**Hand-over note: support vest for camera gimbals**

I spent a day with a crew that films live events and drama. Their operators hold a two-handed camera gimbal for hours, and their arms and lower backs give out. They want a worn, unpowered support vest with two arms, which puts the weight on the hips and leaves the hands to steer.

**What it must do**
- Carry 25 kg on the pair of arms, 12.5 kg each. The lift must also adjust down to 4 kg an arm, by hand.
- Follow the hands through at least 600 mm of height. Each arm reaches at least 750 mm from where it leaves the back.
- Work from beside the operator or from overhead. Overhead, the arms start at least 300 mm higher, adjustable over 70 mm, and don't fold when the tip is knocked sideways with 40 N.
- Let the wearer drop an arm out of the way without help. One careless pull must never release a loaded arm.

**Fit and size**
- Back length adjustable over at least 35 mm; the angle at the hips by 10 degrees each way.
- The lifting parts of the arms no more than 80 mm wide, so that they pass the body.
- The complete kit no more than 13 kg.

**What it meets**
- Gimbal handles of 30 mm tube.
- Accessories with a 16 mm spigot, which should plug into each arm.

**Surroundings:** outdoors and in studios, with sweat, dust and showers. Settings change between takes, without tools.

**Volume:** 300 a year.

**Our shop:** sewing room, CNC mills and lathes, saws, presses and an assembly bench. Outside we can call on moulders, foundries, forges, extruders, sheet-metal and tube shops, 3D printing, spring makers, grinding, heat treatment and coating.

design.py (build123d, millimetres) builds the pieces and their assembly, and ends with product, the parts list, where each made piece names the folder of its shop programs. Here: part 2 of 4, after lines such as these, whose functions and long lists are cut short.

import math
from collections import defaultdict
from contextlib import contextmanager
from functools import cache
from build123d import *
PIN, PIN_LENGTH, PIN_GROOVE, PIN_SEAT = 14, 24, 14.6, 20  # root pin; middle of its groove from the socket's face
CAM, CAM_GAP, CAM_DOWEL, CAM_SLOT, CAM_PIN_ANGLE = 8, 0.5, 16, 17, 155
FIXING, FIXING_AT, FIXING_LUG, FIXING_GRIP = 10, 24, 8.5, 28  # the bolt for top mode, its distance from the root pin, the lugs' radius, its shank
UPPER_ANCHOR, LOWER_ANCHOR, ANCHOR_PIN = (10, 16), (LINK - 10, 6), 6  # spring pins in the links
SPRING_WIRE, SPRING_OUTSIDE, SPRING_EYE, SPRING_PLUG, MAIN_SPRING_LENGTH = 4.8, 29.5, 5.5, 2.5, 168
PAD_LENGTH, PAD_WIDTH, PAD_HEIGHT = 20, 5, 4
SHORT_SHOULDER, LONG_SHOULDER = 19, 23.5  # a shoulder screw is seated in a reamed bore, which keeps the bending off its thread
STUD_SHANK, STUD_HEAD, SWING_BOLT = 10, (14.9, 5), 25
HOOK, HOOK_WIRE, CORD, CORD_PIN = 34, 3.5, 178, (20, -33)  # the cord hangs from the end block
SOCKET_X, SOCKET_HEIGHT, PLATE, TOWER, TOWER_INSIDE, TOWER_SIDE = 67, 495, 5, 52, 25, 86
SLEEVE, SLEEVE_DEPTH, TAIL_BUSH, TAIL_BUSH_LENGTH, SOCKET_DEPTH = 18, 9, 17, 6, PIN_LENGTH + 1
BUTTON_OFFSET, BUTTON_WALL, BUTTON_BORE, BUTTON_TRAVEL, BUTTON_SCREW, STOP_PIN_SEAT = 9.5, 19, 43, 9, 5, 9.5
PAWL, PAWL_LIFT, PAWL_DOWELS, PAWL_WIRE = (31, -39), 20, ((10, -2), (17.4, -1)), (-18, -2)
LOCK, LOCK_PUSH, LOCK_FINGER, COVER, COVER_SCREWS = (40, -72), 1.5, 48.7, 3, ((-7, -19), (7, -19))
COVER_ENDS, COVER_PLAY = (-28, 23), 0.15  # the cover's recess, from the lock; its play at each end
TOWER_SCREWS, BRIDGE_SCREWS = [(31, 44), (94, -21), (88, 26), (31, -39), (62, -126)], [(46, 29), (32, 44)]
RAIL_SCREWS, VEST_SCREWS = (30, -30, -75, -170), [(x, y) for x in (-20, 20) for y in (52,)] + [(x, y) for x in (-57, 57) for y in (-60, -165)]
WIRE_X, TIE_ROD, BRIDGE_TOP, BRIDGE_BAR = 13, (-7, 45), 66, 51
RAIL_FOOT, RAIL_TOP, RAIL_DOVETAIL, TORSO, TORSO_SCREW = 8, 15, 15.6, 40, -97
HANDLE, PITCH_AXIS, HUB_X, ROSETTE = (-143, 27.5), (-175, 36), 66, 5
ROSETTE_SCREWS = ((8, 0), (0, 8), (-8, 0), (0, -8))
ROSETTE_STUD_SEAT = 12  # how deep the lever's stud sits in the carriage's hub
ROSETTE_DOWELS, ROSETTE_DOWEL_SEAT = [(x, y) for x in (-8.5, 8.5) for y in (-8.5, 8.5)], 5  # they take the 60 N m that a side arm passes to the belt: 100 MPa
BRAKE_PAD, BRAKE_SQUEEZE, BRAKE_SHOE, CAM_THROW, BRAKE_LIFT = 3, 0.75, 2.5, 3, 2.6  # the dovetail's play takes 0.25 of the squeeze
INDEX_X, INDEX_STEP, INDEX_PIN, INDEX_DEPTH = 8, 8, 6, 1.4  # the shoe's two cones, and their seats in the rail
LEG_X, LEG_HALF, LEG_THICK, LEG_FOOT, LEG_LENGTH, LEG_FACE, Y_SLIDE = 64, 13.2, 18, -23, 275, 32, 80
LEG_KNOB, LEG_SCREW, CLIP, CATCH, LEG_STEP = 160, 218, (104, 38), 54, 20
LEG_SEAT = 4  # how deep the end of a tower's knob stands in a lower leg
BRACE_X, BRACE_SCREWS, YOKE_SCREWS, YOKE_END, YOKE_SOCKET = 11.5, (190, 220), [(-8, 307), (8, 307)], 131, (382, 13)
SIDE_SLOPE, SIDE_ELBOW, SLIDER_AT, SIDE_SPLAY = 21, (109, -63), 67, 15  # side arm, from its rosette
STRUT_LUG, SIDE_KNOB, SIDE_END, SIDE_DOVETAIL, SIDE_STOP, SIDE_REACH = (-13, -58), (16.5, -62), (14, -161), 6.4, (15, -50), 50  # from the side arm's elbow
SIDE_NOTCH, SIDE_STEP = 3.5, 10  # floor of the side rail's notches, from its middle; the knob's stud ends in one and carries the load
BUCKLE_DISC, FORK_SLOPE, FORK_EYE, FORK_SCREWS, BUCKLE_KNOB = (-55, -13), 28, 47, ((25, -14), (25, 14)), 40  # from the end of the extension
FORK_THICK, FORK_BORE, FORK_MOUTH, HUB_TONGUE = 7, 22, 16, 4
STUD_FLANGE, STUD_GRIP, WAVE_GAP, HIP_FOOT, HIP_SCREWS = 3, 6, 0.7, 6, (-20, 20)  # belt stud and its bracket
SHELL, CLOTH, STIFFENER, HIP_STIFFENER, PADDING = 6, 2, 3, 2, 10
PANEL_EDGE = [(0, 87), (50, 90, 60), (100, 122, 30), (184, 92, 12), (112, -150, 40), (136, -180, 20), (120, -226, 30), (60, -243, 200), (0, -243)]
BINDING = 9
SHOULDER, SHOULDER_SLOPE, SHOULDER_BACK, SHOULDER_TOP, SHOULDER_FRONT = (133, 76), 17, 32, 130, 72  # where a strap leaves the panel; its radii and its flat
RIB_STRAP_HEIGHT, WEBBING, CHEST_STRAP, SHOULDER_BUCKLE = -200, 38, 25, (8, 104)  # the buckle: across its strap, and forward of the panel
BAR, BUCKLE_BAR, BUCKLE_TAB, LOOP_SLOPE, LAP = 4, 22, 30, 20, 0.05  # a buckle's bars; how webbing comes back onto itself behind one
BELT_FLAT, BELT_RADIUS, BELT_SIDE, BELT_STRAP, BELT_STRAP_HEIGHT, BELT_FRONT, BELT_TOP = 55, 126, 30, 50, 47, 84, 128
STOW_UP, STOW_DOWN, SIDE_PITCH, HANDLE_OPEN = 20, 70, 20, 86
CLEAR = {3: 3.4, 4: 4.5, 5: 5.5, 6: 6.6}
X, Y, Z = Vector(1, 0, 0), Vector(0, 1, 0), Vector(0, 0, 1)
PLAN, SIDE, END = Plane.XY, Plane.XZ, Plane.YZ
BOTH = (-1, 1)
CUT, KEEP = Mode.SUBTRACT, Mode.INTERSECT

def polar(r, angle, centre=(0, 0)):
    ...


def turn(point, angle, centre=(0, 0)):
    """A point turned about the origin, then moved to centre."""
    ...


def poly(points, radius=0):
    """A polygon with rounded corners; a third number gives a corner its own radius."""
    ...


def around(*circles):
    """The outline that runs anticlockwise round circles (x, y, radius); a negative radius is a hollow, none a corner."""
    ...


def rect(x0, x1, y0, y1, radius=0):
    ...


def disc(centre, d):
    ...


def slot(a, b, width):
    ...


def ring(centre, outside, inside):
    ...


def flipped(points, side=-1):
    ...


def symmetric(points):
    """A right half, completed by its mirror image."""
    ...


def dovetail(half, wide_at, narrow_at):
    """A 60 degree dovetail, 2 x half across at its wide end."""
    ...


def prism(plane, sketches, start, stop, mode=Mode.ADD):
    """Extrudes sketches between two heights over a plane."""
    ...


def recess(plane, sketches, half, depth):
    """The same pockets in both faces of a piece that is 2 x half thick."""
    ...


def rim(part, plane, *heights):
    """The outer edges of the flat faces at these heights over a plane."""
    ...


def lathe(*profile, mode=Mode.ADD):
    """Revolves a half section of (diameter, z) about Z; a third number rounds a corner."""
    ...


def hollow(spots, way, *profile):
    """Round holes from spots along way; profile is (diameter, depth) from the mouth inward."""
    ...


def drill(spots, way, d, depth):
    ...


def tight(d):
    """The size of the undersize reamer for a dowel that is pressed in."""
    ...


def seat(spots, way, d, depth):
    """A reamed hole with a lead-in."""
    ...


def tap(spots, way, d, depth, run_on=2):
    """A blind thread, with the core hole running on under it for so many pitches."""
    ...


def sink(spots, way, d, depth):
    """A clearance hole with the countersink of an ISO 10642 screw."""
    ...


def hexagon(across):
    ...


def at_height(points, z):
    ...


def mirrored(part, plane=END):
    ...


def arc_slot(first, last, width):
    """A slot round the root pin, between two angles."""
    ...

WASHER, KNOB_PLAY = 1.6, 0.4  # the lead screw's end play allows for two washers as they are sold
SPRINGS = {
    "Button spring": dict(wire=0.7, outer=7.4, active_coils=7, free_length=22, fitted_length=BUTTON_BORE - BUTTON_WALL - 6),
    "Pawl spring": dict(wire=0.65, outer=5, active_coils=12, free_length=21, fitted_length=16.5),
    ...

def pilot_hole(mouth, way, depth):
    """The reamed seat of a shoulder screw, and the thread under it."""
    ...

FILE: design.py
@cache
def make_fixing_bolt():
    """In top mode it clamps the lug of an arm's cam to the yoke's."""
    neck, end = FIXING_GRIP + 1.6, FIXING_GRIP + 14
    with BuildPart() as bolt:
        lathe((0, 4), (17, 4), (19, 3), (19, 0), (FIXING, 0), (FIXING, 0.5 - FIXING_GRIP), (FIXING - 1, -FIXING_GRIP), (4.6, -FIXING_GRIP), (4.6, -neck), (6, -neck), (6, 0.7 - end), (4.6, -end), (0, -end))
    return bolt.part


# ---------------------------------------------------------------- back frame
PLATE_EDGE = [(26, 62), (52, 34), (90, 34), (101, 24), (101, -28), (61, -50), (61, -103), (75, -112), (70, -190)]


@cache
def make_back_plate():
    with BuildPart() as plate:
        prism(PLAN, poly(symmetric(PLATE_EDGE), 4), 0, PLATE)
        chamfer(rim(plate, PLAN, PLATE), 1)
        for side in BOTH:
            prism(PLAN, [poly(flipped(p, side), 3.2) for p in ([(28, -48), (50, -48), (50, -118), (28, -118)], [(28, -152), (50, -152), (50, -182), (28, -182)], [(28, -28), (47, -28), (47, 30), (28, 34)], [(55, -14), (84, -14), (84, 14), (55, 14)])], 0, PLATE, CUT)
            prism(PLAN, poly(flipped([(58, -32), (86, -32), (58, -47)], side), 2.1), PLATE - 3, PLATE, CUT)
        prism(PLAN, [rect(-17, 17, low + 10, high - 10, 5.2) for high, low in zip(RAIL_SCREWS, RAIL_SCREWS[1:])], 0, PLATE, CUT)
        sink(at_height(TOWER_SCREWS + flipped(TOWER_SCREWS) + [(0, y) for y in RAIL_SCREWS], 0), Z, 5, PLATE)
        drill(at_height(VEST_SCREWS, 0), Z, 5, PLATE)
    return plate.part


def arm_socket(mouth, way):
    """The seats of two steel bushes, which carry a root pin on both sides of its groove."""
    hollow([mouth], way, (SLEEVE + 0.8, 0), (SLEEVE, 0.4), (SLEEVE, SLEEVE_DEPTH), (TAIL_BUSH, SLEEVE_DEPTH), (TAIL_BUSH, SOCKET_DEPTH))


PAWL_ROOM = CAM + CAM_GAP


def pawl_dowel(k, lift=0):
    return turn(PAWL_DOWELS[k], -lift, PAWL)


@cache
def make_right_tower():
    housing, finger_floor, leg_top = 28, LOCK_FINGER - 3.7, PLATE + LEG_THICK + 0.1
    (x, y), button_z = LOCK, TOWER - PIN_GROOVE
    spring_top = pawl_dowel(1)[1]
    boss = [(TOWER_INSIDE - out, PAWL[1] + up, 6.2) for out, up in ((0, 13), (1.7, 6), (1.7, -6), (0, -13))]
    with BuildPart() as tower:
        prism(PLAN, poly([(TOWER_INSIDE, -126), (46, -142), (53, -138), (53, -17, 6.2), (TOWER_SIDE, -17, 14), (TOWER_SIDE, 25), (60, 25, 6.2), (36, 53), (TOWER_INSIDE, 53), *boss], 3), PLATE, TOWER)
        chamfer(rim(tower, PLAN, TOWER), 1)
        prism(PLAN, poly([(44, -36), (53, -36), (53, -28, 6.2), (101, -28, 3), (101, 28, 10), (88, 39, 10), (48, 39, 6.2), (42, 46), (36, 39)]), PLATE, housing)
        prism(PLAN, poly([(50, -138), (70, -138, 3), (70, -112, 3), (53, -112, 6.2), (53, -104), (50, -104)]), PLATE, 16)
        prism(PLAN, rect(LEG_X - LEG_HALF - 0.1, LEG_X + LEG_HALF + 0.1, LEG_FOOT, 70, 3.1), PLATE, leg_top, CUT)
        # Hollowed from behind, round the boss of the pawl's screw
        inner, outer = TOWER_INSIDE + 2.5, 50.5
        foot = [(inner, -125), (outer, -141)]
        prism(PLAN, [rect(79.8, 98.5, -15.8, -5, 5.2), rect(79.8, 89.5, -25.5, -5, 3.1), rect(79.8, 98.5, 5, 21.5, 5.2)], PLATE, housing - 2.5, CUT)
        prism(PLAN, poly([*foot, (outer, -45, 0), (48, -33, 0), (48, 35), (inner, 39), (inner, -33), (37.5, -33, 4), (37.5, -45, 4), (inner, -45)], 5.2), PLATE, housing, CUT)
        prism(PLAN, [poly([*foot, (outer, -79), (inner, -79)], 5.2), rect(inner, 48, -33, 2, 5.2)], PLATE, 35.5, CUT)
        prism(PLAN, [rect(inner, outer, -100.5, -78.5, 5.2), rect(inner, outer, -65.5, -45, 5.2)], PLATE, 40, CUT)
        prism(PLAN, [rect(inner, 48, -32, -12, 5.2), rect(31, 55, -14.5, 2, 5.2), rect(inner, 40.5, -2, 38, 5.2)], PLATE, TOWER - 2.5, CUT)
        prism(PLAN, rect(inner, 58, 15, 25.5, 5.2), PLATE, TOWER - 2.5, CUT)
        prism(PLAN, rect(20, 40, -119, -53), PLATE, housing, CUT)
        prism(PLAN, poly([(27.5, -103), (50.5, -103), (50.5, -139), (27.5, -123)], 3.2), TOWER - 14, TOWER, CUT)
        prism(PLAN, slot((52, 20), (30, -8), 3.1), TOWER - 0.5, TOWER, CUT)
        # Room for the safety lock's finger, the pawl's dowels and its spring, under the cover
        prism(PLAN, rect(20, 60, y + COVER_ENDS[0], y + COVER_ENDS[1]), TOWER - COVER, TOWER, CUT)
        prism(PLAN, poly([(20, y - 1.6), (x + 1.6, y - 1.6), (x + 1.6, -50), (43.5, -47), (43.5, -38), (38, -38), (37, -42), (20, -47)], 1.6), finger_floor, TOWER, CUT)
        prism(PLAN, rect(45.2, 51, spring_top - 1.5 - SPRINGS["Pawl spring"]["fitted_length"], -37, 1.55), 43.5, TOWER, CUT)
        prism(PLAN, slot(pawl_dowel(1), pawl_dowel(1, PAWL_LIFT), 3.1) + slot(pawl_dowel(1, 2), pawl_dowel(1, PAWL_LIFT - 2), 3.7), 41, TOWER, CUT)
        drill([(x, y, TOWER - COVER)], -Z, 8, 18)
        tap([(x + a, y + b, TOWER - COVER) for a, b in COVER_SCREWS], -Z, 3, 6)
        pilot_hole((*PAWL, TOWER), -Z, LONG_SHOULDER - PAWL_ROOM)
        # Arm socket, with the bore of its release button
        arm_socket((SOCKET_X, 0, TOWER), -Z)
        drill([(TOWER_SIDE, BUTTON_OFFSET, button_z)], -X, 8, BUTTON_BORE)
        drill([(SOCKET_X + BUTTON_SCREW, 25, button_z)], -Y, 3, 25 - BUTTON_OFFSET)
        drill([(*polar(CAM_SLOT, CAM_PIN_ANGLE, (SOCKET_X, 0)), TOWER)], -Z, tight(5), STOP_PIN_SEAT)
        hollow([(101, 0, PLATE + LEG_THICK / 2)], -X, (7, 0), (7, 11), (6, 11), (6, 25))
        drill([(TOWER_INSIDE, *TIE_ROD)], X, 5, 6)
        tap(at_height(BRIDGE_SCREWS, TOWER), -Z, 4, 8)
        tap(at_height(TOWER_SCREWS, PLATE), Z, 5, 8)
    return tower.part


@cache
def make_left_tower():
    return mirrored(make_right_tower())


@cache
def make_socket_sleeve():
    with BuildPart() as sleeve:
        lathe((PIN + 1.4, CAM_GAP), (SLEEVE + 0.05, CAM_GAP), (SLEEVE + 0.05, 0.6 - SLEEVE_DEPTH), (SLEEVE - 0.8, -SLEEVE_DEPTH), (PIN, -SLEEVE_DEPTH), (PIN, CAM_GAP - 0.7))
    return sleeve.part


@cache
def make_tail_bush():
    with BuildPart() as bush:
        lathe((PIN + 1.2, 0), (TAIL_BUSH + 0.05, 0), (TAIL_BUSH + 0.05, 0.6 - TAIL_BUSH_LENGTH), (TAIL_BUSH - 0.8, -TAIL_BUSH_LENGTH), (PIN, -TAIL_BUSH_LENGTH), (PIN, -0.6))
    return bush.part


@cache
def make_release_button():
    """Its stem lies in the root pin's groove; pressed in, its waist lets the pin pass with 1.2 to spare. Z is 0 at the pin."""
    head, low, high = BUTTON_WALL + BUTTON_TRAVEL + 0.5, BUTTON_SCREW - 1.5, BUTTON_SCREW + 1.5 + BUTTON_TRAVEL
    with BuildPart() as button:
        lathe((0, -6), (7, -6), (7.95, -5.5), (7.95, low), (4.6, low), (4.6, high), (7.95, high), (7.95, head), (16, head), (16, head + 4), (14, head + 5), (0, head + 5))
    return button.part


@cache
def make_pawl():
    with BuildPart() as pawl:
        prism(PLAN, poly([(27, 4), (6, 4, 3), (3, 7.5, 4), (-4, 7.5, 4), (-7, 4, 3), (-21, 4, 3), (-25, -21, 4), (-22, -32, 4), (-13, -32, 4), (-12, -23, 3), (-17, -20, 2.1), (-13, -7.5, 2.1), (27, -6, 2)]), -CAM / 2, CAM / 2)
        drill([(0, 0, CAM / 2)], -Z, 8, CAM)
        drill(at_height(PAWL_DOWELS, CAM / 2), -Z, tight(3), CAM)
        drill(at_height([PAWL_WIRE], CAM / 2), -Z, 3.5, CAM)
        drill([(PAWL_WIRE[0], 4, 0)], -Y, 2, 4 - PAWL_WIRE[1])
    return pawl.part


@cache
def make_safety_lock():
    """Its finger stands under the pawl's dowel; pushed out of its groove and turned 90 degrees it frees the pawl."""
    head = TOWER + LOCK_PUSH
    with BuildPart() as lock:
        lathe((0, 41), (7, 41), (7.95, 41.5), (7.95, head), (18, head), (18, head + 4), (16, head + 5), (0, head + 5))
        prism(PLAN, [rect(side * 2, side * 12, -12, 12) for side in BOTH], head + 2.5, head + 5, CUT)
        drill([(0, 4, LOCK_FINGER)], -Y, tight(3), 8)
    return lock.part


@cache
def make_latch_cover():
    with BuildPart() as cover:
        prism(PLAN, rect(-13, 13, COVER_ENDS[0] + COVER_PLAY, COVER_ENDS[1] - COVER_PLAY, 2), 0, COVER)
        chamfer(rim(cover, PLAN, COVER), 0.8)
        prism(PLAN, [rect(-1.6, 1.6, 0, 24), rect(-14, 14, -1.6, 1.6)], 0, LOCK_FINGER + 1.5 - TOWER + COVER, CUT)
        drill([(0, 0, COVER)], -Z, 8.1, COVER)
        sink(at_height(COVER_SCREWS, COVER), -Z, 3, COVER)
    return cover.part


@cache
def make_bridge():
    with BuildPart() as bridge:
        prism(PLAN, poly(symmetric([(21, BRIDGE_BAR, 3.1), (26, 44), (26, 22), (43, 22), (56, 31), (24, BRIDGE_TOP, 4)]), 2), 0, 10)
        chamfer(rim(bridge, PLAN, 10), 1)
        prism(PLAN, rect(-70, 70, 0, BRIDGE_BAR + 2), 6, 10, CUT)
        hollow(at_height(BRIDGE_SCREWS + flipped(BRIDGE_SCREWS), 6), -Z, (CLEAR[4], 0), (CLEAR[4], 6))
        drill([(side * WIRE_X, BRIDGE_TOP, CAM_GAP + CAM / 2) for side in BOTH], -Y, 6, BRIDGE_TOP - BRIDGE_BAR)
    return bridge.part


@cache
def make_height_rail():
    with BuildPart() as rail:
        prism(SIDE, poly(dovetail(RAIL_DOVETAIL, RAIL_TOP, RAIL_FOOT)) & rect(-15, 15, 0, RAIL_TOP), -45, 190)
        prism(PLAN, rect(-23, 23, -190, 45), PLATE, RAIL_FOOT)
        prism(PLAN, slot((0, TORSO_SCREW), (0, TORSO_SCREW - TORSO), 4.1), RAIL_TOP - 3.3, RAIL_TOP, CUT)
        index = [(side * INDEX_X, HANDLE[0] - down, RAIL_TOP) for side in BOTH for down in range(0, TORSO + 1, INDEX_STEP)]
        hollow(index, -Z, (INDEX_PIN, 0), (3, INDEX_PIN / 2 - 1.5), (3, 3))
        prism(PLAN, [slot((side * 8, 38), (side * 8, -70), 6.2) for side in BOTH], RAIL_FOOT, RAIL_TOP, CUT)
        drill([(0, y, PLATE) for y in RAIL_SCREWS], Z, 5, RAIL_TOP - PLATE)
    return rail.part


@cache
def make_height_carriage():
    (axis_y, axis_z), top, low = PITCH_AXIS, 33, RAIL_FOOT + 0.3
    with BuildPart() as carriage:
        prism(PLAN, rect(-24, 24, -196, -85, 3), low, top)
        chamfer(rim(carriage, PLAN, top), 1)
        bar = [(24, -17), (24, -13, 3.1), (HUB_X - 14, -13), (HUB_X - 14, 13), (24, 13, 3.1), (24, 17)]
        prism(PLAN, poly(symmetric([(x, axis_y + y, *r) for x, y, *r in bar])), axis_z - 18, top - 3)
        prism(PLAN, rect(-60, 60, -200, HANDLE[0] - 10), top - 3, top, CUT)
        for side in BOTH:
            prism(END, disc(PITCH_AXIS, 36), side * (HUB_X - 16), side * HUB_X)
            tap([(side * HUB_X, axis_y, axis_z)], -side * X, 6, ROSETTE_STUD_SEAT + 0.2)
            tap([(side * HUB_X, axis_y + a, axis_z + b) for a, b in ROSETTE_SCREWS], -side * X, 3, 6)
            drill([(side * HUB_X, axis_y + a, axis_z + b) for a, b in ROSETTE_DOWELS], -side * X, tight(4), ROSETTE_DOWEL_SEAT)
        prism(SIDE, poly(dovetail(RAIL_DOVETAIL + 0.15, RAIL_TOP + 0.1, low)), 80, 200, CUT)
        prism(PLAN, rect(-15.2, 15.2, HANDLE[0] - 17, HANDLE[0] + 14, 3.1), RAIL_TOP + 0.1, top, CUT)
        prism(PLAN, [rect(side * 5.5, side * 21, -126, -88, 3.1) for side in BOTH] + [rect(-21, 21, -126, TORSO_SCREW - 7, 3.1), rect(-20, 20, -193, -163, 4)], 18.5, top, CUT)
        hollow([(0, TORSO_SCREW, top)], -Z, (7.5, 0), (7.5, 5), (4, 5), (4, top - RAIL_TOP))
        drill([(24, *HANDLE)], -X, tight(5), 48)
    return carriage.part


BRAKE_AT, PADDLE = RAIL_TOP - BRAKE_SQUEEZE, 6


@cache
def make_brake_shoe():
    """Its cones pass through the pad into the rail's seats and carry the load; with the handle open they ride out of them"""
    reach = BRAKE_PAD - BRAKE_SQUEEZE
    with BuildPart() as shoe:
        prism(PLAN, rect(-15, 15, -16.8, 13.8, 3.2), 0, BRAKE_SHOE)
        for side in BOTH:
            with Locations((side * INDEX_X, 0, -reach)):
                Cylinder(INDEX_PIN / 2 - 0.05, reach, align=(Align.CENTER, Align.CENTER, Align.MIN))
                Cone(INDEX_PIN / 2 - 0.05 - INDEX_DEPTH, INDEX_PIN / 2 - 0.05, INDEX_DEPTH, align=(Align.CENTER, Align.CENTER, Align.MAX))
    return shoe.part


@cache
def make_height_handle():
    """Folded down, its cam has gone just past centre and holds the shoe's cones in the rail; the squeezed pad keeps it shut and takes up the play."""
    radius, under = HANDLE[1] - BRAKE_AT - BRAKE_PAD - BRAKE_SHOE - CAM_THROW, 30 - HANDLE[1]
    with BuildPart() as handle:
        prism(PLAN, poly(symmetric([(15, -50), (19, -53), (35, -53), (39, -47), (39, -13), (15, -13, 3.1)]), 2.1), under, under + PADDLE)
        chamfer(rim(handle, PLAN, under + PADDLE), 1.5)
        prism(END, around((0.2, -CAM_THROW, radius), (-1.2, 2.5, 6), (-16.5, under + 4), (-16.5, under), (-10, under - 4.1, -4.1)), -15, 15)
        prism(PLAN, [poly(symmetric([(20, -39), (20, -26), (0, -20, 10)]), 3.1), rect(-9, 9, -12, 20, 3.1)], -20, 20, CUT)
        prism(PLAN, [slot((side * 30, -21), (side * 30, -45), 4.2) for side in BOTH], under + PADDLE - 1, under + PADDLE, CUT)
        drill([(15, 0, 0)], -X, 5.05, 30)
    return handle.part


# ---------------------------------------------------------------- side arms and waist buckles
SIDE_TOP = (14, -10)  # where the side arm's sloping back begins


def side_spot(along, down):
    return turn((along, -down), -SIDE_SLOPE, SIDE_TOP)


SIDE_DEPTH, SIDE_HALF = 27, 10


@cache
def make_side_arm():
    back = Plane((*SIDE_TOP, 0), x_dir=(*polar(1, -SIDE_SLOPE), 0), z_dir=(*polar(1, 90 - SIDE_SLOPE), 0))
    windows = [[(6, 5), (24, 5), (6, 16)], [(10, 22), (35, 6), (35, 22)], [(40, 5), (62, 5), (40, 20)], [(46, 22), (68, 7), (68, 22)], [(73, 5), (93, 5), (93, 12), (73, 22)]]
    with BuildPart() as arm:
        prism(PLAN, around((0, 0), (0, -31), (*side_spot(-1, SIDE_DEPTH - 3), 3), side_spot(96, SIDE_DEPTH), (*SIDE_ELBOW, 11), (*side_spot(102, 4), 4), (*side_spot(2.13, -3.1), -3.1), (SIDE_TOP[0], 0)), -SIDE_HALF, SIDE_HALF)
        prism(END, around((0, 0, 16), (-27, SIDE_HALF), (-27, -SIDE_HALF)), 0, SIDE_TOP[0])
        prism(PLAN, [poly([side_spot(*p) for p in window], 2.1) for window in windows], -SIDE_HALF, SIDE_HALF, CUT)
        prism(back, [slot((SLIDER_AT - 16, 0), (SLIDER_AT + 16, 0), 6.4), slot((14, 0), (38, 0), 8.4)], -SIDE_DEPTH - 1, 1, CUT)
        prism(back, rect(96, 140, -5, 5, 4.2), -45, 1, CUT)
        drill([(*SIDE_ELBOW, SIDE_HALF)], -Z, 6.1, 2 * SIDE_HALF)
        drill([(0, 0, 0)], X, 6.4, SIDE_TOP[0])
        tap([(0, a, b) for a, b in ROSETTE_SCREWS], X, 3, 6)
        drill([(0, a, b) for a, b in ROSETTE_DOWELS], X, tight(4), ROSETTE_DOWEL_SEAT)
        prism(back, [slot((SLIDER_AT + 4 * k, side * 5.5), (SLIDER_AT + 4 * k, side * 8.5), 1.1) for k in range(-4, 5) for side in BOTH], -0.3, 1, CUT)
    return arm.part


SLIDER_EYE = (-6, -16)


@cache
def make_waist_slider():
    """Slides under the side arm and sets the waist size through the strut."""
    with BuildPart() as slider:
        prism(PLAN, around((-16, 0), (*SLIDER_EYE, 7.5), (10, -7, 3), (13, 0)), -5, 5)
        drill([(*SLIDER_EYE, 5)], -Z, 6, 10)
        tap([(3, 0, 0)], -Y, 6, 8)
    return slider.part


def strut_ends():
    return turn(SLIDER_EYE, -SIDE_SLOPE, side_spot(SLIDER_AT - 3, SIDE_DEPTH)), turn(STRUT_LUG, SIDE_SPLAY, SIDE_ELBOW)


@cache
def make_waist_strut():
    length = math.dist(*strut_ends())
    with BuildPart() as strut:
        prism(PLAN, slot((0, 0), (length, 0), 13), 0, 6)
        chamfer(rim(strut, PLAN, 6), 1)
        prism(PLAN, slot((14, 0), (length - 14, 0), 6.2), 3, 6, CUT)
        drill([(0, 0, 6), (length, 0, 6)], -Z, 6.1, 6)
    return strut.part


@cache
def make_side_rail():
    face, top = 12, 17
    with BuildPart() as rail:
        prism(PLAN, poly([(-6, -20), (-4, -135, 3), (face, -135), (face, -20)]), -9, 9)
        prism(PLAN, [around((0, 0, 8.5), (-5, -24), (face, -24)), around((*STRUT_LUG, 7.5), (-3, -80), (-3, -38))], -4.9, 4.9)
        prism(SIDE, poly([(x, z) for z, x in dovetail(SIDE_DOVETAIL, top, face)]) & rect(0, top, -5.6, 5.6), 28, 135)
        recess(PLAN, [slot((5, -y), (9.5, -y), 1.1) for y in range(36, 130, 6)], 9, 0.3)
        prism(END, [rect(-132, -83, -6.5, 6.5, 4.2), rect(-36, -23, -6.5, 6.5, 4.2)], -7, 9, CUT)
        prism(END, slot((SIDE_STOP[1], 0), (SIDE_STOP[1] - SIDE_REACH, 0), 3.2), SIDE_STOP[0] - 1.5, top, CUT)  # for the extension's stop screw
        for side in BOTH:  # notches for the end of the extension's knob
            drill([(SIDE_KNOB[0], SIDE_KNOB[1] - down, side * 9) for down in range(0, SIDE_REACH + 1, SIDE_STEP)], -side * Z, 6.4, 9 - SIDE_NOTCH)
        drill([(0, 0, 5)], -Z, 6.1, 10)
        drill([(*STRUT_LUG, 5)], -Z, 6, 10)
    return rail.part


BUCKLE_SHOULDER, BUCKLE_COLLAR, BUCKLE_PIN, BUCKLE_BOSS = 11, 20, 25, 15  # along the stem; half the width of the hub's boss
STEM, STEM_NECK = 14, 12


@cache
def make_side_extension():
    stop = [turn((-BUCKLE_SHOULDER, y), -SIDE_SPLAY, SIDE_END) for y in (10, 2)]  # the face that bears on the stem's shoulder
    with BuildPart() as slide:
        prism(PLAN, around((12.1, -30), (5.9, -139, -6.2), *stop, (*SIDE_END, 8), (25, -62, 6), (17, -34, 4)), -12, 12)
        chamfer(rim(slide, PLAN, -12, 12), 1)
        prism(SIDE, poly([(x, z) for z, x in dovetail(SIDE_DOVETAIL + 0.15, 17.1, 12)]), 20, 145, CUT)
        prism(END, rect(-152, -138, -6.9, 6.9, 3.1), 0, 17.1, CUT)
        prism(END, rect(-180, -148, -4, 4, 3.1), 0, 30, CUT)
        prism(END, rect(-134, -70, -9, 9, 3.1), 19.5, 35, CUT)
        drill([(*SIDE_END, 12)], -Z, 6.1, 24)
        drill([(*SIDE_KNOB, 12)], -Z, 6, 24)
        drill([(*SIDE_STOP, 0)], X, 3, 20)
    return slide.part


@cache
def make_buckle_stem():
    run = STEM - 0.04
    with BuildPart() as stem:
        lathe((0, -8), (16, -8), (20, -6), (20, BUCKLE_COLLAR), (run, BUCKLE_COLLAR), (run, BUCKLE_KNOB - 3.1), (STEM_NECK, BUCKLE_KNOB - 3.1), (STEM_NECK, BUCKLE_KNOB + 3.1),
              (run, BUCKLE_KNOB + 3.1), (run, 46), (run - 1.4, 46.7), (0, 46.7))
        prism(PLAN, [rect(side * 3.95, side * 12, -12, 12) for side in BOTH], -8, BUCKLE_SHOULDER, CUT)
        drill([(4, 0, 0)], -X, 6.1, 8)
        for side in BOTH:  # the stop pin's hole for the left and for the right arm
            across = Vector(*polar(1, 90 + side * SIDE_PITCH))
            drill([across * STEM / 2 + Z * (BUCKLE_PIN + 2 * side)], -across, tight(3), STEM)
    return stem.part


def fork_spot(point):
    return turn(point, 180 + FORK_SLOPE, BUCKLE_DISC)


@cache
def make_buckle_hub():
    """Tilts 15 degrees each way on its stem, until the stem's cross pin meets the notch. Its lever presses the stem into the bore with 2.3 kN, which holds 6 N m."""
    with BuildPart() as hub:
        prism(PLAN, around((-BUCKLE_COLLAR, -10), (-BUCKLE_COLLAR, 10), (-49, 4, 6), (*BUCKLE_DISC, 17), (-33, -14.5, -4.5)), -10, 10)
        chamfer(rim(hub, PLAN, -10, 10), 1.5)
        prism(PLAN, poly([fork_spot(p) for p in [(0, -12), (18, -21), (32, -21), (32, 21), (18, 21), (0, 12)]], 3), -HUB_TONGUE, HUB_TONGUE)
        prism(PLAN, disc((-BUCKLE_KNOB, 0), 12), -BUCKLE_BOSS, BUCKLE_BOSS)
        recess(PLAN, disc((BUCKLE_DISC[0] - 2, BUCKLE_DISC[1] - 2), 20), 10, 7)
        seat([(-BUCKLE_COLLAR, 0, 0)], -X, STEM, 28)
        prism(SIDE, rect(-BUCKLE_PIN - 5, 0, -3.9, 3.9, 2.1), -11, 11, CUT)
        drill([(-BUCKLE_KNOB, 0, BUCKLE_BOSS)], -Z, 6, 2 * BUCKLE_BOSS)
        drill(at_height(map(fork_spot, FORK_SCREWS), HUB_TONGUE), -Z, 5, 2 * HUB_TONGUE)
    return hub.part


@cache
def make_waist_fork():
    edge = [(18, 22), (52, 22), (68, 15), (68, 9), (56, FORK_MOUTH / 2), (FORK_EYE, FORK_MOUTH / 2, 0)]
    with BuildPart() as fork:
        prism(PLAN, poly(edge + [(x, -y, *r) for x, y, *r in edge[::-1]], 2), 0, FORK_THICK)
        chamfer(rim(fork, PLAN, FORK_THICK), 1)
        prism(PLAN, disc((FORK_EYE, 0), FORK_BORE), 0, FORK_THICK, CUT)
        drill(at_height(FORK_SCREWS, FORK_THICK), -Z, CLEAR[5], FORK_THICK)
    return fork.part


STUD_NECK = STUD_FLANGE + FORK_THICK + 0.2  # where the neck ends
STUD_BORE = STUD_NECK + STUD_GRIP - 3


@cache
def make_belt_stud():
    """Its flats slide through the fork's mouth; a quarter turn of its knurled head locks it in the eye, and a wave washer keeps it there"""
    top, neck = STUD_NECK + STUD_GRIP, FORK_BORE - 0.1
    with BuildPart() as stud:
        lathe((8, 0), (26, 0), (26, STUD_FLANGE), (neck, STUD_FLANGE), (neck, STUD_NECK), (28, STUD_NECK), (28, top - 1), (26, top), (12.5, top), (12.5, STUD_BORE), (8, STUD_BORE))
        prism(PLAN, [rect(side * (FORK_MOUTH / 2 - 0.1), side * 20, -20, 20) for side in BOTH], STUD_FLANGE, STUD_NECK, CUT)
    return stud.part


def side_end():
    """The pivot at the end of the side arm's extension, from the middle of the pitch axis."""
    x, y = turn(SIDE_END, SIDE_SPLAY, SIDE_ELBOW)
    return HUB_X + 2 * ROSETTE + x, y


STUD_X, STUD_DROP = side_end()[0] + fork_spot((FORK_EYE, 0))[0], -fork_spot((FORK_EYE, 0))[1]
STUD_HEIGHT = SOCKET_HEIGHT + PITCH_AXIS[0] + side_end()[1] * math.cos(math.radians(SIDE_PITCH)) - STUD_DROP
HIP_RADIUS, HIP_NOSE = BELT_RADIUS + CLOTH + HIP_STIFFENER, 5  # under a bracket's foot; the belt's back lies HIP_NOSE in front of the brackets' noses
HIP_ANGLE = math.degrees(math.asin((STUD_X - BELT_FLAT) / HIP_RADIUS))
HIP_CENTRE = (BELT_FLAT - STUD_X, -HIP_NOSE - BELT_RADIUS - CLOTH)


def hip_screws(radius):
    """A bracket's screws at a radius of the belt, and the way out along them."""
    (x, z), (a, b) = polar(radius, 90 - HIP_ANGLE, HIP_CENTRE), polar(1, 90 - HIP_ANGLE)
    return [(x, y, z) for y in HIP_SCREWS], Vector(a, 0, b)


@cache
def make_hip_bracket():
    """Carries a belt stud on the hip, where the belt takes the load; its origin is on its nose"""
    half, ends = 7, [polar(r, 90 - HIP_ANGLE + a, HIP_CENTRE) for r, a in ((100, -4.5), (160, -4.5), (160, 4.5), (100, 4.5))]
    with BuildPart() as bracket:
        prism(SIDE, disc(HIP_CENTRE, 2 * (HIP_RADIUS + HIP_FOOT)) & poly(ends), HIP_SCREWS[0] - 6, HIP_SCREWS[1] + 6)
        prism(SIDE, poly([(-7, 0), (7, 0), (7, -45), (-7, -45)]), -half, half)
        prism(SIDE, disc(HIP_CENTRE, 2 * HIP_RADIUS), -40, 40, CUT)
        fillet(bracket.edges().filter_by(Axis.Y).filter_by(lambda e: abs(e.length - 2 * half) < 0.01 and e.center().Z < -1), 3.1)
        pilot_hole((0, 0, 0), -Z, SHORT_SHOULDER - STUD_BORE - WAVE_GAP)
        drill(*hip_screws(HIP_RADIUS - 1), 5, HIP_FOOT + 2)
    return bracket.part


# ---------------------------------------------------------------- Y frame
LEG_TOP = PLATE + LEG_THICK  # the face of a lower leg
LEG_END, YOKE_FOOT = 60, 299  # ends of an upper leg
YOKE_BACK, YOKE_LAP, LAP_END = 7, 21, 334  # the tongue by which it laps under the yoke


@cache
def make_lower_leg():
    catch, top = CLIP[0] - CATCH, LEG_FOOT + LEG_LENGTH
    zigzag = [[(-7, y), (7, y), (7 * side, y + 15)] for y, side in ((-14, -1), (6, 1), (25, -1))]
    with BuildPart() as leg:
        prism(PLAN, rect(-LEG_HALF, LEG_HALF, LEG_FOOT, top, 3.5), PLATE, LEG_TOP)
        recess(END, rect(LEG_END - 12, top + 5, LEG_TOP - 8, LEG_TOP - 4, 1.6), LEG_HALF, 2.5)
        prism(PLAN, [poly(p, 2.1) for p in zigzag], LEG_TOP - 3, LEG_TOP, CUT)
        prism(PLAN, [rect(-8.5, 8.5, *span, 4.2) for span in ((-20, -6), (6, 96), (99, LEG_SCREW - 5), (LEG_SCREW + 5, top - 3))], PLATE, LEG_TOP - 6, CUT)
        prism(PLAN, [rect(-8.5, 8.5, *span, 4.2) for span in ((catch + Y_SLIDE + 12, LEG_SCREW - 5), (LEG_SCREW + 5, top - 3))], PLATE, LEG_TOP - 3.5, CUT)
        drill([(0, catch + k * LEG_STEP, LEG_TOP) for k in range(Y_SLIDE // LEG_STEP + 1)], -Z, 9, 4.5)
        tap([(0, LEG_SCREW, LEG_TOP)], -Z, 4, 9)
        for side in BOTH:  # seats for the end of the tower's knob
            drill([(side * LEG_HALF, 0, PLATE + LEG_THICK / 2)], -side * X, 6.4, LEG_SEAT)
    return leg.part

@cache
def make_right_leg():
    half, low, channel_end = 16.5, LEG_TOP - 7.8, LEG_FOOT + LEG_LENGTH + 20
    with BuildPart() as leg:
        prism(PLAN, rect(-half, half, LEG_END, LAP_END, 3), low, LEG_FACE)
        chamfer(rim(leg, PLAN, LEG_FACE), 1)
        prism(PLAN, rect(-half, half, LEG_KNOB - 20, LAP_END, 3), YOKE_BACK, low)
        prism(PLAN, slot((0, 0), (0, channel_end - LEG_HALF), 2 * LEG_HALF + 0.3), YOKE_BACK, low, CUT)
        prism(PLAN, [rect(-13, 13, channel_end + 3, YOKE_FOOT - 3, 5.2)], YOKE_BACK, LEG_FACE - 6.5, CUT)
        prism(PLAN, rect(-13, 13, YOKE_FOOT + 17, LAP_END - 4, 5.2), YOKE_BACK, YOKE_LAP - 3, CUT)
        boss = [(10, -13), (half, -13), (half, -9, 3.1), (22, -9, 2), (22, 9, 2), (half, 9, 3.1), (half, 13), (10, 13)]
        prism(PLAN, poly([(x, LEG_KNOB + y, *r) for x, y, *r in boss]), low, LEG_FACE - 3)
        prism(END, around((CLIP[0] - 9, LEG_FACE - 1), (CLIP[0] + 9, LEG_FACE - 1), (CLIP[0] + 9, LEG_FACE), (CLIP[0] + 8.9, LEG_FACE + 4.2, -4.2), (*CLIP, 4.5), (CLIP[0] - 8.9, LEG_FACE + 4.2, -4.2), (CLIP[0] - 9, LEG_FACE)), -6, 6)
        prism(PLAN, rect(-10.9, 10.9, 0, channel_end - 3, 10.8), low, LEG_TOP + 0.1, CUT)
        prism(PLAN, slot((0, 0), (0, channel_end - LEG_HALF), 2 * LEG_HALF + 0.3), LEG_TOP - 4.1, LEG_TOP + 0.1, CUT)
        prism(PLAN, rect(-9, 9, LEG_END + 3, channel_end - 8, 5.2), LEG_TOP, LEG_FACE - 6.5, CUT)
        prism(PLAN, [rect(-9, 9, LEG_END + 3, CLIP[0] + 3, 5.2), rect(-9, 5.5, LEG_END + 3, LEG_SCREW - Y_SLIDE - 7, 5.2)], LEG_TOP, LEG_FACE - 3.5, CUT)
        prism(PLAN, rect(-20, 20, YOKE_FOOT, 400), YOKE_LAP, LEG_FACE, CUT)
        prism(PLAN, [slot((-14, y), (14, y), 1.1) for y in (LEG_SCREW - Y_SLIDE - 6, LEG_KNOB)], LEG_FACE - 0.3, LEG_FACE, CUT)
        prism(PLAN, slot((0, LEG_SCREW), (0, LEG_SCREW - Y_SLIDE), 4.1), LEG_TOP, LEG_FACE, CUT)
        prism(PLAN, slot((0, LEG_SCREW), (0, LEG_SCREW - Y_SLIDE), 7.6), LEG_FACE - 4.5, LEG_FACE, CUT)
        prism(PLAN, [rect(side * 7, side * 25, BRACE_SCREWS[0] - 12, BRACE_SCREWS[1] + 10, 2.1) for side in BOTH], LEG_FACE - 3.5, LEG_FACE, CUT)
        prism(PLAN, [poly(p, 2.1) for p in ([(-12, 294), (-12, 275), (10, 275)], [(-6, 294), (12, 279), (12, 294)], [(-12, 270), (-12, 258), (12, 258), (12, 270)], [(-8, 244), (8, 244), (8, 252), (-8, 252)])], LEG_FACE - 4, LEG_FACE, CUT)
        drill([(-BRACE_X, y, LEG_FACE - 3.5) for y in BRACE_SCREWS], -Z, 3, 6)
        tap([(22, LEG_KNOB, LEG_TOP - 1.5)], -X, 6, 13.3)
        drill([(6, *CLIP)], -X, tight(4), 12)
        drill([(10, CLIP[0] + 8, LEG_FACE)], -Z, 5.3, 6)
        sink(at_height(YOKE_SCREWS, YOKE_BACK), Z, 5, YOKE_LAP - YOKE_BACK)
    return leg.part


@cache
def make_left_leg():
    return mirrored(make_right_leg())


@cache
def make_leg_clip():
    with BuildPart() as clip:
        prism(PLAN, poly(symmetric([(9, -CATCH - 7, 6), (16.5, -30, 20), (16.5, -6, 8), (14, 12, 2), (6.2, 12, 1.5), (6.2, -8, 2.1), (11, -14, 3), (9, -36, 8), (0, -42, 6)])), -3.5, 4)
        chamfer(rim(clip, PLAN, 4), 1)
        drill([(0, -CATCH, 4)], -Z, 8, 7.5)
        drill([(17, 0, 0)], -X, 4.05, 34)
    return clip.part


@cache
def make_clip_catch():
    rest = LEG_TOP - 4.5 - CLIP[1]
    with BuildPart() as catch:
        lathe((0, 6.5), (13, 6.5), (15, 5.5), (15, 4), (8.04, 4), (8.04, -3.5), (6, -5.5), (6, rest + 0.6), (4.8, rest), (0, rest))
    return catch.part


@cache
def make_brace():
    low, high, end = BRACE_SCREWS[0] - 9, BRACE_SCREWS[1] + 7, LEG_X - 7.1
    with BuildPart() as brace:
        prism(PLAN, poly(symmetric([(20, high - 23, 3), (45, low, 3), (end, low, 2.2), (end, high, 2.2)])), 0, 5)
        truss = [[(-12, high - 19), (12, high - 19), (0, high - 5)], *[flipped(p, side) for side in BOTH for p in ([(4, high - 4), (17, high - 4), (17, high - 19)], [(21, high - 4), (45, high - 4), (45, high - 26), (21, high - 17)])]]
        prism(PLAN, [poly(p, 1.6) for p in truss], 2, 5, CUT)
        drill([(side * 42, high - 33, 5) for side in BOTH], -Z, 5, 5)
        sink([(side * (LEG_X - BRACE_X), y, 5) for side in BOTH for y in BRACE_SCREWS], -Z, 3, 5)
    return brace.part


@cache
def make_yoke():
    """In top mode a key on each end fills the slot of an arm's cam, and the fixing bolt clamps the cam to the lug behind the socket"""
    (socket_y, socket_z), back, top, under = YOKE_SOCKET, YOKE_BACK, 407, 358
    button_x, button_y = YOKE_END - PIN_GROOVE, socket_y - BUTTON_OFFSET  # the button stands at the pin's groove
    key = arc_slot(45, 135, 4.9) & rect(-30, 30, 0, LEG_FACE - socket_z - 2.2)
    floor, end, lug_face = -10.5, -FIXING_AT - FIXING_LUG, YOKE_END - FIXING_GRIP + CAM - CAM_GAP
    lug = poly([(-20.8, -9), (-20.8, floor), (-15.5, floor, 5.2), (-15.5, -26, 4), (-6, end, 6), (FIXING_LUG, end, 8), (FIXING_LUG, floor, 5.2), (15, floor), (15, -9)])
    with BuildPart() as yoke:
        prism(PLAN, poly(symmetric([(22, 313, 6.2), (42, YOKE_FOOT), (81, YOKE_FOOT), (82, 317, 6.2), (117, under, 6.2), (YOKE_END, under), (YOKE_END, top), (96, top), (44, 340, 6.2)]), 3), socket_z + floor, LEG_FACE)
        chamfer(rim(yoke, PLAN, LEG_FACE), 1.5)
        prism(PLAN, poly(symmetric([(120, 290), (120, 340), (103, under + 2), (103, top + 5)])), 0, back, CUT)
        prism(PLAN, rect(-43, 43, 316, 337, 5.2), back, LEG_FACE - 3, CUT)
        prism(PLAN, rect(-38, 38, 290, 350), back, 17, CUT)
        for side in BOTH:
            prism(END, Pos(*YOKE_SOCKET) * lug, side * lug_face, side * YOKE_END)
            prism(PLAN, rect(side * (LEG_X - 16.6), side * (LEG_X + 16.6), 280, LAP_END + 0.1, 3.1), back, YOKE_LAP, CUT)
            prism(PLAN, poly(flipped([(47, 338), (94, 338), (102, 347), (102, 409)], side), 5.2), back, LEG_FACE - 5.5, CUT)
            prism(PLAN, [poly(flipped(p, side), 2.6) for p in ([(50, 328), (82, 328), (103, 353), (68, 353)], [(68, 358), (104, 358), (104, 401), (100, 401)], [(110, 385), (126, 385), (126, 402), (110, 402)])], LEG_FACE - 3, LEG_FACE, CUT)
            prism(PLAN, poly(flipped([(20, 319), (44.5, 301), (44.5, 319)], side), 4.2), back, LEG_FACE - 3, CUT)
            prism(PLAN, rect(side * 105, side * (YOKE_END - 3), socket_y + 12, top - 3, 4.2), socket_z + end, LEG_FACE - 5.5, CUT)
            arm_socket((side * YOKE_END, socket_y, socket_z), -side * X)
            drill([(side * YOKE_END, socket_y, socket_z - FIXING_AT)], -side * X, FIXING + 0.1, YOKE_END - lug_face)
            drill([(side * button_x, button_y, LEG_FACE)], -Z, 8, BUTTON_BORE)
            drill([(side * YOKE_END, button_y - 1, socket_z + BUTTON_SCREW)], -side * X, 3, PIN_GROOVE)
            prism(END, Pos(*YOKE_SOCKET) * key, side * YOKE_END, side * (YOKE_END + 6))
            tap([(side * LEG_X + x, y, YOKE_LAP) for x, y in YOKE_SCREWS], Z, 5, 7.4)
    return yoke.part


# ---------------------------------------------------------------- vest and belt
def allowance(angle, radius, thick):
    return math.radians(abs(angle)) * (radius + thick / 2)


def folded(blank, thick, bends):
    """A flat blank curved about lines across x. bends: (x where it begins, angle upward, inside radius)."""
    place, start, solid = Location(), -2000, Face(blank.faces()[0].outer_wire())
    holes = [wire.bounding_box() for wire in blank.faces()[0].inner_wires()]
    with BuildPart() as piece:
        for x, angle, radius in [*bends, (2000, 0, 0)]:
            extrude([place * f for f in (blank & rect(start, x, -1000, 1000)).faces()], amount=thick, dir=Plane(place).z_dir)
            if angle:
                axis, length = Axis((x, 0, radius + thick if angle > 0 else -radius), -Y), allowance(angle, radius, thick)
                along = lambda run: place * Pos(axis.position) * Rot(0, -angle * run / length, 0) * Pos(-axis.position) * Pos(-run, 0, 0)
                for strip in (solid & rect(x, x + 1, -1000, 1000)).faces():
                    across = strip.bounding_box()
                    revolve(place * (END.offset(x) * rect(across.min.Y, across.max.Y, 0, thick)), (axis if angle > 0 else axis.reverse()).located(place), abs(angle))
                for hole in (h for h in holes if x < h.center().X < x + length):
                    prism(Plane(along(hole.center().X - x)), disc((hole.center().X, hole.center().Y), hole.size.X), -5, thick + 5, CUT)
                start, place = x + length, along(length)
    return piece.part


def holed(blank, spots, d):
    return blank - [disc(spot, d) for spot in spots]


def shoulder_blank(side, inset, thick):
    """A shoulder strap or its padding, which lies inset inside the cloth; it widens to the chest."""
    back, front = SHOULDER_BACK - inset - thick, SHOULDER_FRONT - inset - thick
    second = allowance(90, back, thick) + SHOULDER_TOP
    x = second + allowance(90, front, thick)
    chest = [(2, 58, 0), (44, 76, 80), (92, 88, 80), (152, 128, 25), *([(186, 112, 20), (205, 14, 20)] if inset else [(228, 128, 20), (258, 30, 20)]), (110, -27, 80), (2, -45, 0)]
    points = [(-30, -45, 8), (-30, 58, 8), *[(x + a, b, r) for a, b, r in chest]]
    return poly([(a, side * b, r) for a, b, r in points]), thick, [(0, 90, back), (second, 90, front)]


def strip(width, first, *turns, thick=CLOTH):
    """A strap from its first flat on; turns: (angle, inside radius, the flat after it)."""
    x, bends = 0, []
    for angle, radius, flat in turns:
        bends.append((x, angle, radius))
        x += allowance(angle, radius, thick) + flat
    return rect(-first, x, -width / 2, width / 2, 3), thick, bends


LOOP_RADIUS = BAR / 2 + LAP
LOOP_RAMP = ((2 * LOOP_RADIUS + CLOTH) * math.cos(math.radians(LOOP_SLOPE)) - CLOTH - LAP) / math.sin(math.radians(LOOP_SLOPE))
LOOP_LENGTH = turn((LOOP_RAMP, -2 * LOOP_RADIUS - CLOTH), LOOP_SLOPE)[0]


def doubled(way, tail):
    """The turns by which webbing goes round a buckle's bar and lies back on itself, to tail from the bar."""
    return [(way * (180 + LOOP_SLOPE), LOOP_RADIUS, LOOP_RAMP), (-way * LOOP_SLOPE, LOOP_RADIUS, tail - LOOP_LENGTH)]


BELT_RUN = LOOP_LENGTH + 3  # from a buckle's front bar to the belt's front corner
BELT_HALF = BELT_FLAT + BELT_RADIUS + CLOTH - BELT_FRONT
BELT_TAIL, TAIL_RADIUS = BELT_HALF - 1, BELT_FRONT + CLOTH + LAP


def belt_blank():
    """From one tail to the other: the belt runs across the front, and doubles back through the buckle on each hip."""
    (turned, radius, ramp), (slope, *_) = doubled(1, 0)
    first = [(90, TAIL_RADIUS, BELT_RUN - LOOP_LENGTH), (slope, radius, ramp), (turned, radius, BELT_RUN)]
    return strip(BELT_STRAP, BELT_TAIL, *first, (-90, BELT_FRONT, 2 * BELT_HALF), (-90, BELT_FRONT, BELT_RUN), *doubled(1, BELT_RUN), (90, TAIL_RADIUS, BELT_TAIL))


def tail_binding_blank():
    """Tape round the edges and the end of a tail."""
    blank, thick, bends = strip(BELT_STRAP, BELT_TAIL, (90, TAIL_RADIUS + CLOTH, BELT_RUN - LOOP_LENGTH - 1), thick=1)
    return rect(-BELT_TAIL, blank.bounding_box().max.X, -BELT_STRAP / 2, BELT_STRAP / 2) - rect(7 - BELT_TAIL, 500, 7 - BELT_STRAP / 2, BELT_STRAP / 2 - 7, 2), thick, bends


def hip_stiffener_blank():
    """Spreads a bracket's load over the hip."""
    radius = HIP_RADIUS - HIP_STIFFENER
    along = lambda angle: allowance(angle, radius, HIP_STIFFENER)
    blank = rect(-33, along(78) + 10, STUD_HEIGHT - BELT_TOP, BELT_TOP - STUD_HEIGHT, 9)
    blank = holed(blank, [(along(angle), 0) for angle in (8, 29, 62)], 40)
    return holed(blank, [(along(HIP_ANGLE), y) for y in HIP_SCREWS], CLEAR[5]), HIP_STIFFENER, [(0, 78, radius)]


def hip_blank():
    """The belt's shell, from the middle of the back round both hips."""
    bend = allowance(90, BELT_RADIUS, CLOTH)
    end, screws = BELT_FLAT + bend, BELT_FLAT + allowance(HIP_ANGLE, BELT_RADIUS, CLOTH)
    edge = [(0, 0), (BELT_FLAT - 2, 0, 10), (BELT_FLAT, 18), (end + 1, 18), (end + BELT_SIDE + 10, 18, 14), (end + BELT_SIDE + 10, BELT_TOP, 30), (end + 1, BELT_TOP), (BELT_FLAT, BELT_TOP), (BELT_FLAT - 14, 116, 10), (0, 116)]
    blank = holed(poly(symmetric(edge)), [(side * screws, STUD_HEIGHT + y) for side in BOTH for y in HIP_SCREWS], CLEAR[5])
    return Pos(end, 0) * blank, CLOTH, [(0, 90, BELT_RADIUS), (bend + 2 * BELT_FLAT, 90, BELT_RADIUS)]


VEST_DEPTH = CLOTH + SHOULDER_BACK + SHOULDER_TOP + SHOULDER_FRONT
RIB_RADIUS, RIB_X = 84, 100


def inset_panel(by):
    return Face(poly(symmetric(PANEL_EDGE)).outer_wire().offset_2d(-by))


SHELL_EDGE = [(28, 62), (28, -14), (101, -14), (101, -28), (68, -46), (68, -107), *PLATE_EDGE[7:]]  # a spacer, under which the cables pass


def blank_of(name):
    """Each piece that is cut from sheet: its blank, thickness and bends."""
    shoulder = SHOULDER_BUCKLE[1] - BUCKLE_BAR - CLOTH - SHOULDER_BACK
    return {
        "Back shell": lambda: (holed(poly(symmetric(SHELL_EDGE), 4), VEST_SCREWS, 6.5) - [poly(symmetric([(18, 44), (18, -22), (50, -22), (50, -182)]), 6), *[poly(flipped([(58, -20), (88, -20), (58, -46)], side), 3) for side in BOTH]], SHELL, []),
        "Brake pad": lambda: (holed(rect(-14, 14, -7, 9, 3), [(side * INDEX_X, 0) for side in BOTH], INDEX_PIN + 0.5), BRAKE_PAD, []),
        "Stop pad": lambda: (rect(-PAD_LENGTH / 2, PAD_LENGTH / 2, -PAD_WIDTH / 2, PAD_WIDTH / 2, 0.5), PAD_HEIGHT, []),
        "Back panel": lambda: (holed(poly(symmetric(PANEL_EDGE)), VEST_SCREWS, 5.5), CLOTH, []),
        "Binding": lambda: (poly(symmetric(PANEL_EDGE)) - inset_panel(BINDING), CLOTH, []),
        "Back stiffener": lambda: (holed(poly(symmetric([(70, 72), (110, 20), (72, -174)]), 15), VEST_SCREWS, 5.5) - [rect(-44, 44, -158, -68, 15), poly(symmetric([(44, -52), (84, 16), (66, 38)]), 15)], STIFFENER, []),
        "Right shoulder strap": lambda: shoulder_blank(1, 0, CLOTH),
        "Left shoulder strap": lambda: shoulder_blank(-1, 0, CLOTH),
        "Right shoulder pad": lambda: shoulder_blank(1, CLOTH, PADDING),
        "Left shoulder pad": lambda: shoulder_blank(-1, CLOTH, PADDING),
        "Shoulder webbing": lambda: strip(WEBBING, 40, (90, SHOULDER_BACK, shoulder), *doubled(-1, shoulder), (-45, SHOULDER_BACK + CLOTH + LAP, 4)),
        "Shoulder tab": lambda: strip(WEBBING, BUCKLE_TAB, *doubled(1, BUCKLE_TAB)),
        "Rib strap": lambda: strip(WEBBING, 40, (90, RIB_RADIUS, VEST_DEPTH - 2 * RIB_RADIUS - 3 * CLOTH), (90, RIB_RADIUS, RIB_X - BUCKLE_BAR), *doubled(-1, 44)),
        "Chest strap": lambda: strip(CHEST_STRAP, RIB_X - BUCKLE_BAR, *doubled(1, 65)),
        "Hip shell": hip_blank,
        "Hip stiffener": hip_stiffener_blank,
        "Belt strap": belt_blank,
        "Tail binding": tail_binding_blank,
        "Belt tab": lambda: strip(BELT_STRAP, BUCKLE_TAB, *doubled(1, BUCKLE_TAB)),
    }[name]()


@cache
def make_sheet(name):
    return folded(*blank_of(name))


def cushion(part, outline, thick, edge):
    prism(PLAN, outline, 0, thick)
    fillet(rim(part, PLAN, thick), edge)


HEAD_ROOM = 12


def head_room(spots):
    drill(at_height(spots, 0), Z, HEAD_ROOM, 5)


@cache
def make_back_pad():
    """Foam under spacer mesh, with a channel for the spine"""
    with BuildPart() as pad:
        cushion(pad, poly(symmetric([(68, 70), (106, 20), (78, -184)]), 16), 22, 12)
        prism(SIDE, disc((0, 30), 36), -80, 180, CUT)
        head_room(VEST_SCREWS)
    return pad.part


@cache
def make_rib_pad():
    """Three quilted cushions inside the chest end of a shoulder strap."""
    with BuildPart() as pad:
        cushion(pad, rect(-50, 50, -85, 85, 24), 16, 10)
        prism(END, [disc((y, 19), 16) for y in (-42, 12)], -60, 60, CUT)
    return pad.part


@cache
def make_lumbar_pad():
    with BuildPart() as pad:
        cushion(pad, poly(symmetric([(50, 2), (52, 60), (47, 114)]), 14), 20, 10)
    return pad.part


HIP_PAD, HIP_CUSHION, HIP_PAD_ANGLE = 20, 10, 50


def hip_heads(side):
    """Where the heads of a bracket's screws stand in a hip pad."""
    return [(side * BELT_RADIUS * math.sin(math.radians(HIP_PAD_ANGLE - HIP_ANGLE)), STUD_HEIGHT + y) for y in HIP_SCREWS]


def curved_pad(outline, radius, thick, edge, heads=()):
    """A pad that lies inside a radius about y, on its -z side."""
    with BuildPart() as pad:
        prism(SIDE, ring((0, 0), 2 * radius, 2 * (radius - thick)) & rect(-100, 100, -200, -30), -200, 0)
        prism(PLAN, outline, -200, 0, KEEP)
        inside = pad.faces().filter_by(GeomType.CYLINDER).filter_by(lambda f: f.radius and abs(f.radius - radius + thick) < 0.01)
        fillet([e for f in inside for e in f.outer_wire().edges()], edge)
        prism(PLAN, [disc(head, HEAD_ROOM) for head in heads], -radius, 5 - radius, CUT)
    return pad.part


@cache
def make_right_hip_pad():
    return curved_pad(poly([(-78, 14, 22), (78, 14, 22), (78, 178, 40), (10, 178, 60), (-40, 150, 80), (-78, 146, 24)]), BELT_RADIUS, HIP_PAD, 8, hip_heads(1))


@cache
def make_left_hip_pad():
    return mirrored(make_right_hip_pad())


@cache
def make_hip_cushion():
    return curved_pad(rect(-24, 24, 62, 114, 14), BELT_RADIUS - HIP_PAD, HIP_CUSHION, 6)


# ---------------------------------------------------------------- bought pieces
@cache
def make_screw(standard, d, length):
    """Socket screws to ISO 4762, 7380, 10642 and 4026, and threaded rod."""
    head = {"ISO4762": [(1.5 * d + 1 - 0.2 * d, d), (1.5 * d + 1, 0.9 * d), (1.5 * d + 1, 0), (d, 0)],
            "ISO7380": [(0.8 * d, 0.55 * d), (1.4 * d, 0.4 * d), (min(1.9 * d, 10.5), 0.08 * d), (min(1.9 * d, 10.5), 0), (d, 0)],
            "ISO10642": [(2.24 * d, 0), (d, -0.62 * d)]}.get(standard, [(d, 0)])
    with BuildPart() as screw:
        lathe((0, head[0][1]), *head, (d, 0.12 * d - length), (0.78 * d, -length), (0, -length))
        if standard != "ROD":
            prism(PLAN, hexagon((0.8 if standard == "ISO4762" else 0.55) * d), head[0][1] - 0.45 * d, head[0][1], CUT)
    return screw.part


@cache
def make_dowel(d, length):
    with BuildPart() as dowel:
        lathe((0, 0), (0.8 * d, 0), (d, 0.1 * d), (d, length - 0.1 * d), (0.8 * d, length), (0, length))
    return dowel.part


def make_hard_dowel(d, length):
    return make_dowel(d + 0.005, length)  # m6


@cache
def make_spring_pin(d, length):
    """A heavy coiled pin to ISO 8748, 0.15 over size as sold."""
    outside, bore = d + 0.02, d / 2
    with BuildPart() as pin:
        lathe((bore, 0), (d - 0.4, 0), (outside, 1), (outside, length - 1), (d - 0.4, length), (bore, length))
    return pin.part


@cache
def make_washer(inside, outside, thick=WASHER):
    with BuildPart() as washer:
        prism(PLAN, ring((0, 0), outside, inside), 0, thick)
    return washer.part


@cache
def make_thin_nut():
    with BuildPart() as nut:
        prism(PLAN, hexagon(10) - disc((0, 0), 6), 0, 3)
    return nut.part


@cache
def make_needle_bearing(bore, outside, width):
    with BuildPart() as bearing:
        lathe((bore + 0.03, 0), (outside, 0), (outside, 0.4 - width), (outside - 0.8, -width), (bore + 0.03, -width))
    return bearing.part


@cache
def make_main_spring():
    """From the middle of one eye to the other's."""
    first, last = SPRING_EYE + 0.5, MAIN_SPRING_LENGTH - SPRING_EYE - 0.5
    bore = SPRING_OUTSIDE - 1.45 * SPRING_WIRE
    with BuildPart() as spring:
        prism(PLAN, ring((0, 0), SPRING_OUTSIDE, bore), first, last)
        for eye, face, way in ((0, first, 1), (MAIN_SPRING_LENGTH, last, -1)):
            prism(PLAN, disc((0, 0), bore), face, face + way * SPRING_PLUG)
            prism(SIDE, slot((0, eye), (0, face), 2 * SPRING_EYE) - disc((0, eye), ANCHOR_PIN + 0.05), -2.5, 2.5)
    return spring.part


@cache
def make_torus(mean, wire):
    with BuildPart() as torus:
        Torus(mean / 2, wire / 2)
    return torus.part


@cache
def make_rivet(d, grip):
    with BuildPart() as rivet:
        head = [(0, 0.6 * d), (0.9 * d, 0.5 * d), (1.5 * d, 0.25 * d), (1.75 * d, 0), (d, 0)]
        lathe(*head, *[(across, -grip - z) for across, z in head[::-1]])
    return rivet.part


@cache
def make_rosette():
    with BuildPart() as rosette:
        lathe((6.2, 0), (32, 0), (32, ROSETTE), (23, ROSETTE), (23, ROSETTE - 1), (6.2, ROSETTE - 1))
        sink(at_height(ROSETTE_SCREWS, ROSETTE - 1), -Z, 3, ROSETTE - 1)
        drill(at_height(ROSETTE_DOWELS, 0), Z, 4.02, 3.3)
    return rosette.part


@cache
def make_cable_adjuster():
    with BuildPart() as adjuster:
        lathe((2.2, -24), (6, -24), (6, 0), (10, 0), (10, 12), (8, 14), (5.2, 14), (5.2, 4), (2.2, 4))
    return adjuster.part


@cache
def make_ferrule():
    with BuildPart() as ferrule:
        lathe((2, 0), (7, 0), (7, 12), (5, 12), (5, 24), (2, 24))
    return ferrule.part


@cache
def make_swing_bolt():
    with BuildPart() as bolt:
        prism(END, disc((0, 0), 9), -3.5, 3.5)
        lathe((0, 3), (6, 3), (6, SWING_BOLT), (0, SWING_BOLT))
        drill([(3.5, 0, 0)], -X, 4.1, 7)
    return bolt.part


@cache
def make_eye_bolt():
    with BuildPart() as eye:
        lathe((0, -8), (5, -8), (5, 0), (13, 0), (13, 4), (9, 8), (0, 8))
        with Locations(Location((0, 0, 19), (90, 0, 0))):
            Torus(12, 2.25)
    return eye.part


@cache
def make_snap_hook():
    """Pear-shaped, hanging from the middle of its wide end."""
    path = around((0, 0, 7), (0, -HOOK + 11, 4)).outer_wire()
    with BuildPart() as hook:
        sweep(Plane(path @ 0, z_dir=path % 0) * disc((0, 0), HOOK_WIRE), path)
    return hook.part


CORD_TOP, CORD_BUNDLE = 34, (62, 128)  # down the cord from its upper hook


@cache
def make_cord_sleeve(length):
    """The sewn, sleeved loop at a cord's end, with its eye round the hook's wire."""
    with BuildPart() as sleeve:
        lathe((0, 3.4), (6, 3.4), (9, 1), (10, -6), (8, -12), (11, 8 - length), (9, -length), (0, -length))
        recess(END, rect(-6, 6, -4, 5), 5, 3.5)
        drill([(-8, 0, 0)], X, HOOK_WIRE + 0.7, 16)
    return sleeve.part


@cache
def make_cord_bundle():
    """The spare length of the elastic cord, wound round its standing part."""
    turns, (first, last) = 12, CORD_BUNDLE
    step = (last - first) / turns
    with BuildPart() as bundle:
        coils = [(d, -first - (k + f) * step) for k in range(turns) for d, f in ((17, 0), (22 + k % 3, 0.3), (22 + k % 3, 0.7))]
        lathe((0, -CORD_TOP), (5, -CORD_TOP), (5, -first), *coils, (17, -last), (0, -last))
    return bundle.part


@cache
def make_rope_ratchet():
    with BuildPart() as ratchet:
        prism(END, [disc((-6, 0), 27), slot((10, -2), (30, -12), 11)], -7, 7)
        chamfer(rim(ratchet, END, -7, 7), 1)
        drill([(0, 0, 20)], -Z, 5, 40)
    return ratchet.part


@cache
def make_buckle(width):
    """A side-release buckle, shut, with a bar at each end for its webbing."""
    half, edge = BAR / 2 + CLOTH, width / 2 + 0.3
    with BuildPart() as buckle:
        prism(PLAN, rect(-BUCKLE_BAR - 4, BUCKLE_BAR + 4, -width / 2 - 4, width / 2 + 4, 3), -half, half)
        fillet(rim(buckle, PLAN, half), 1.5)
        prism(PLAN, [rect(side * (BUCKLE_BAR - half - 0.6), side * 40, -edge, edge) for side in BOTH] + [disc((0, side * (width / 2 + 8)), 20) for side in BOTH], -half, half, CUT)
        prism(PLAN, rect(11.7, 12.3, -width, width), half - 0.6, half, CUT)
        prism(SIDE, [disc((side * BUCKLE_BAR, 0), BAR) for side in BOTH], -edge, edge)
    return buckle.part


@cache
def make_cable_hook():
    with BuildPart() as hook:
        prism(SIDE, poly(symmetric([(9, 0), (9, 2), (5, 2), (5, 8, 3)])) - rect(-3, 3, -1, 6), -5, 5)
    return hook.part
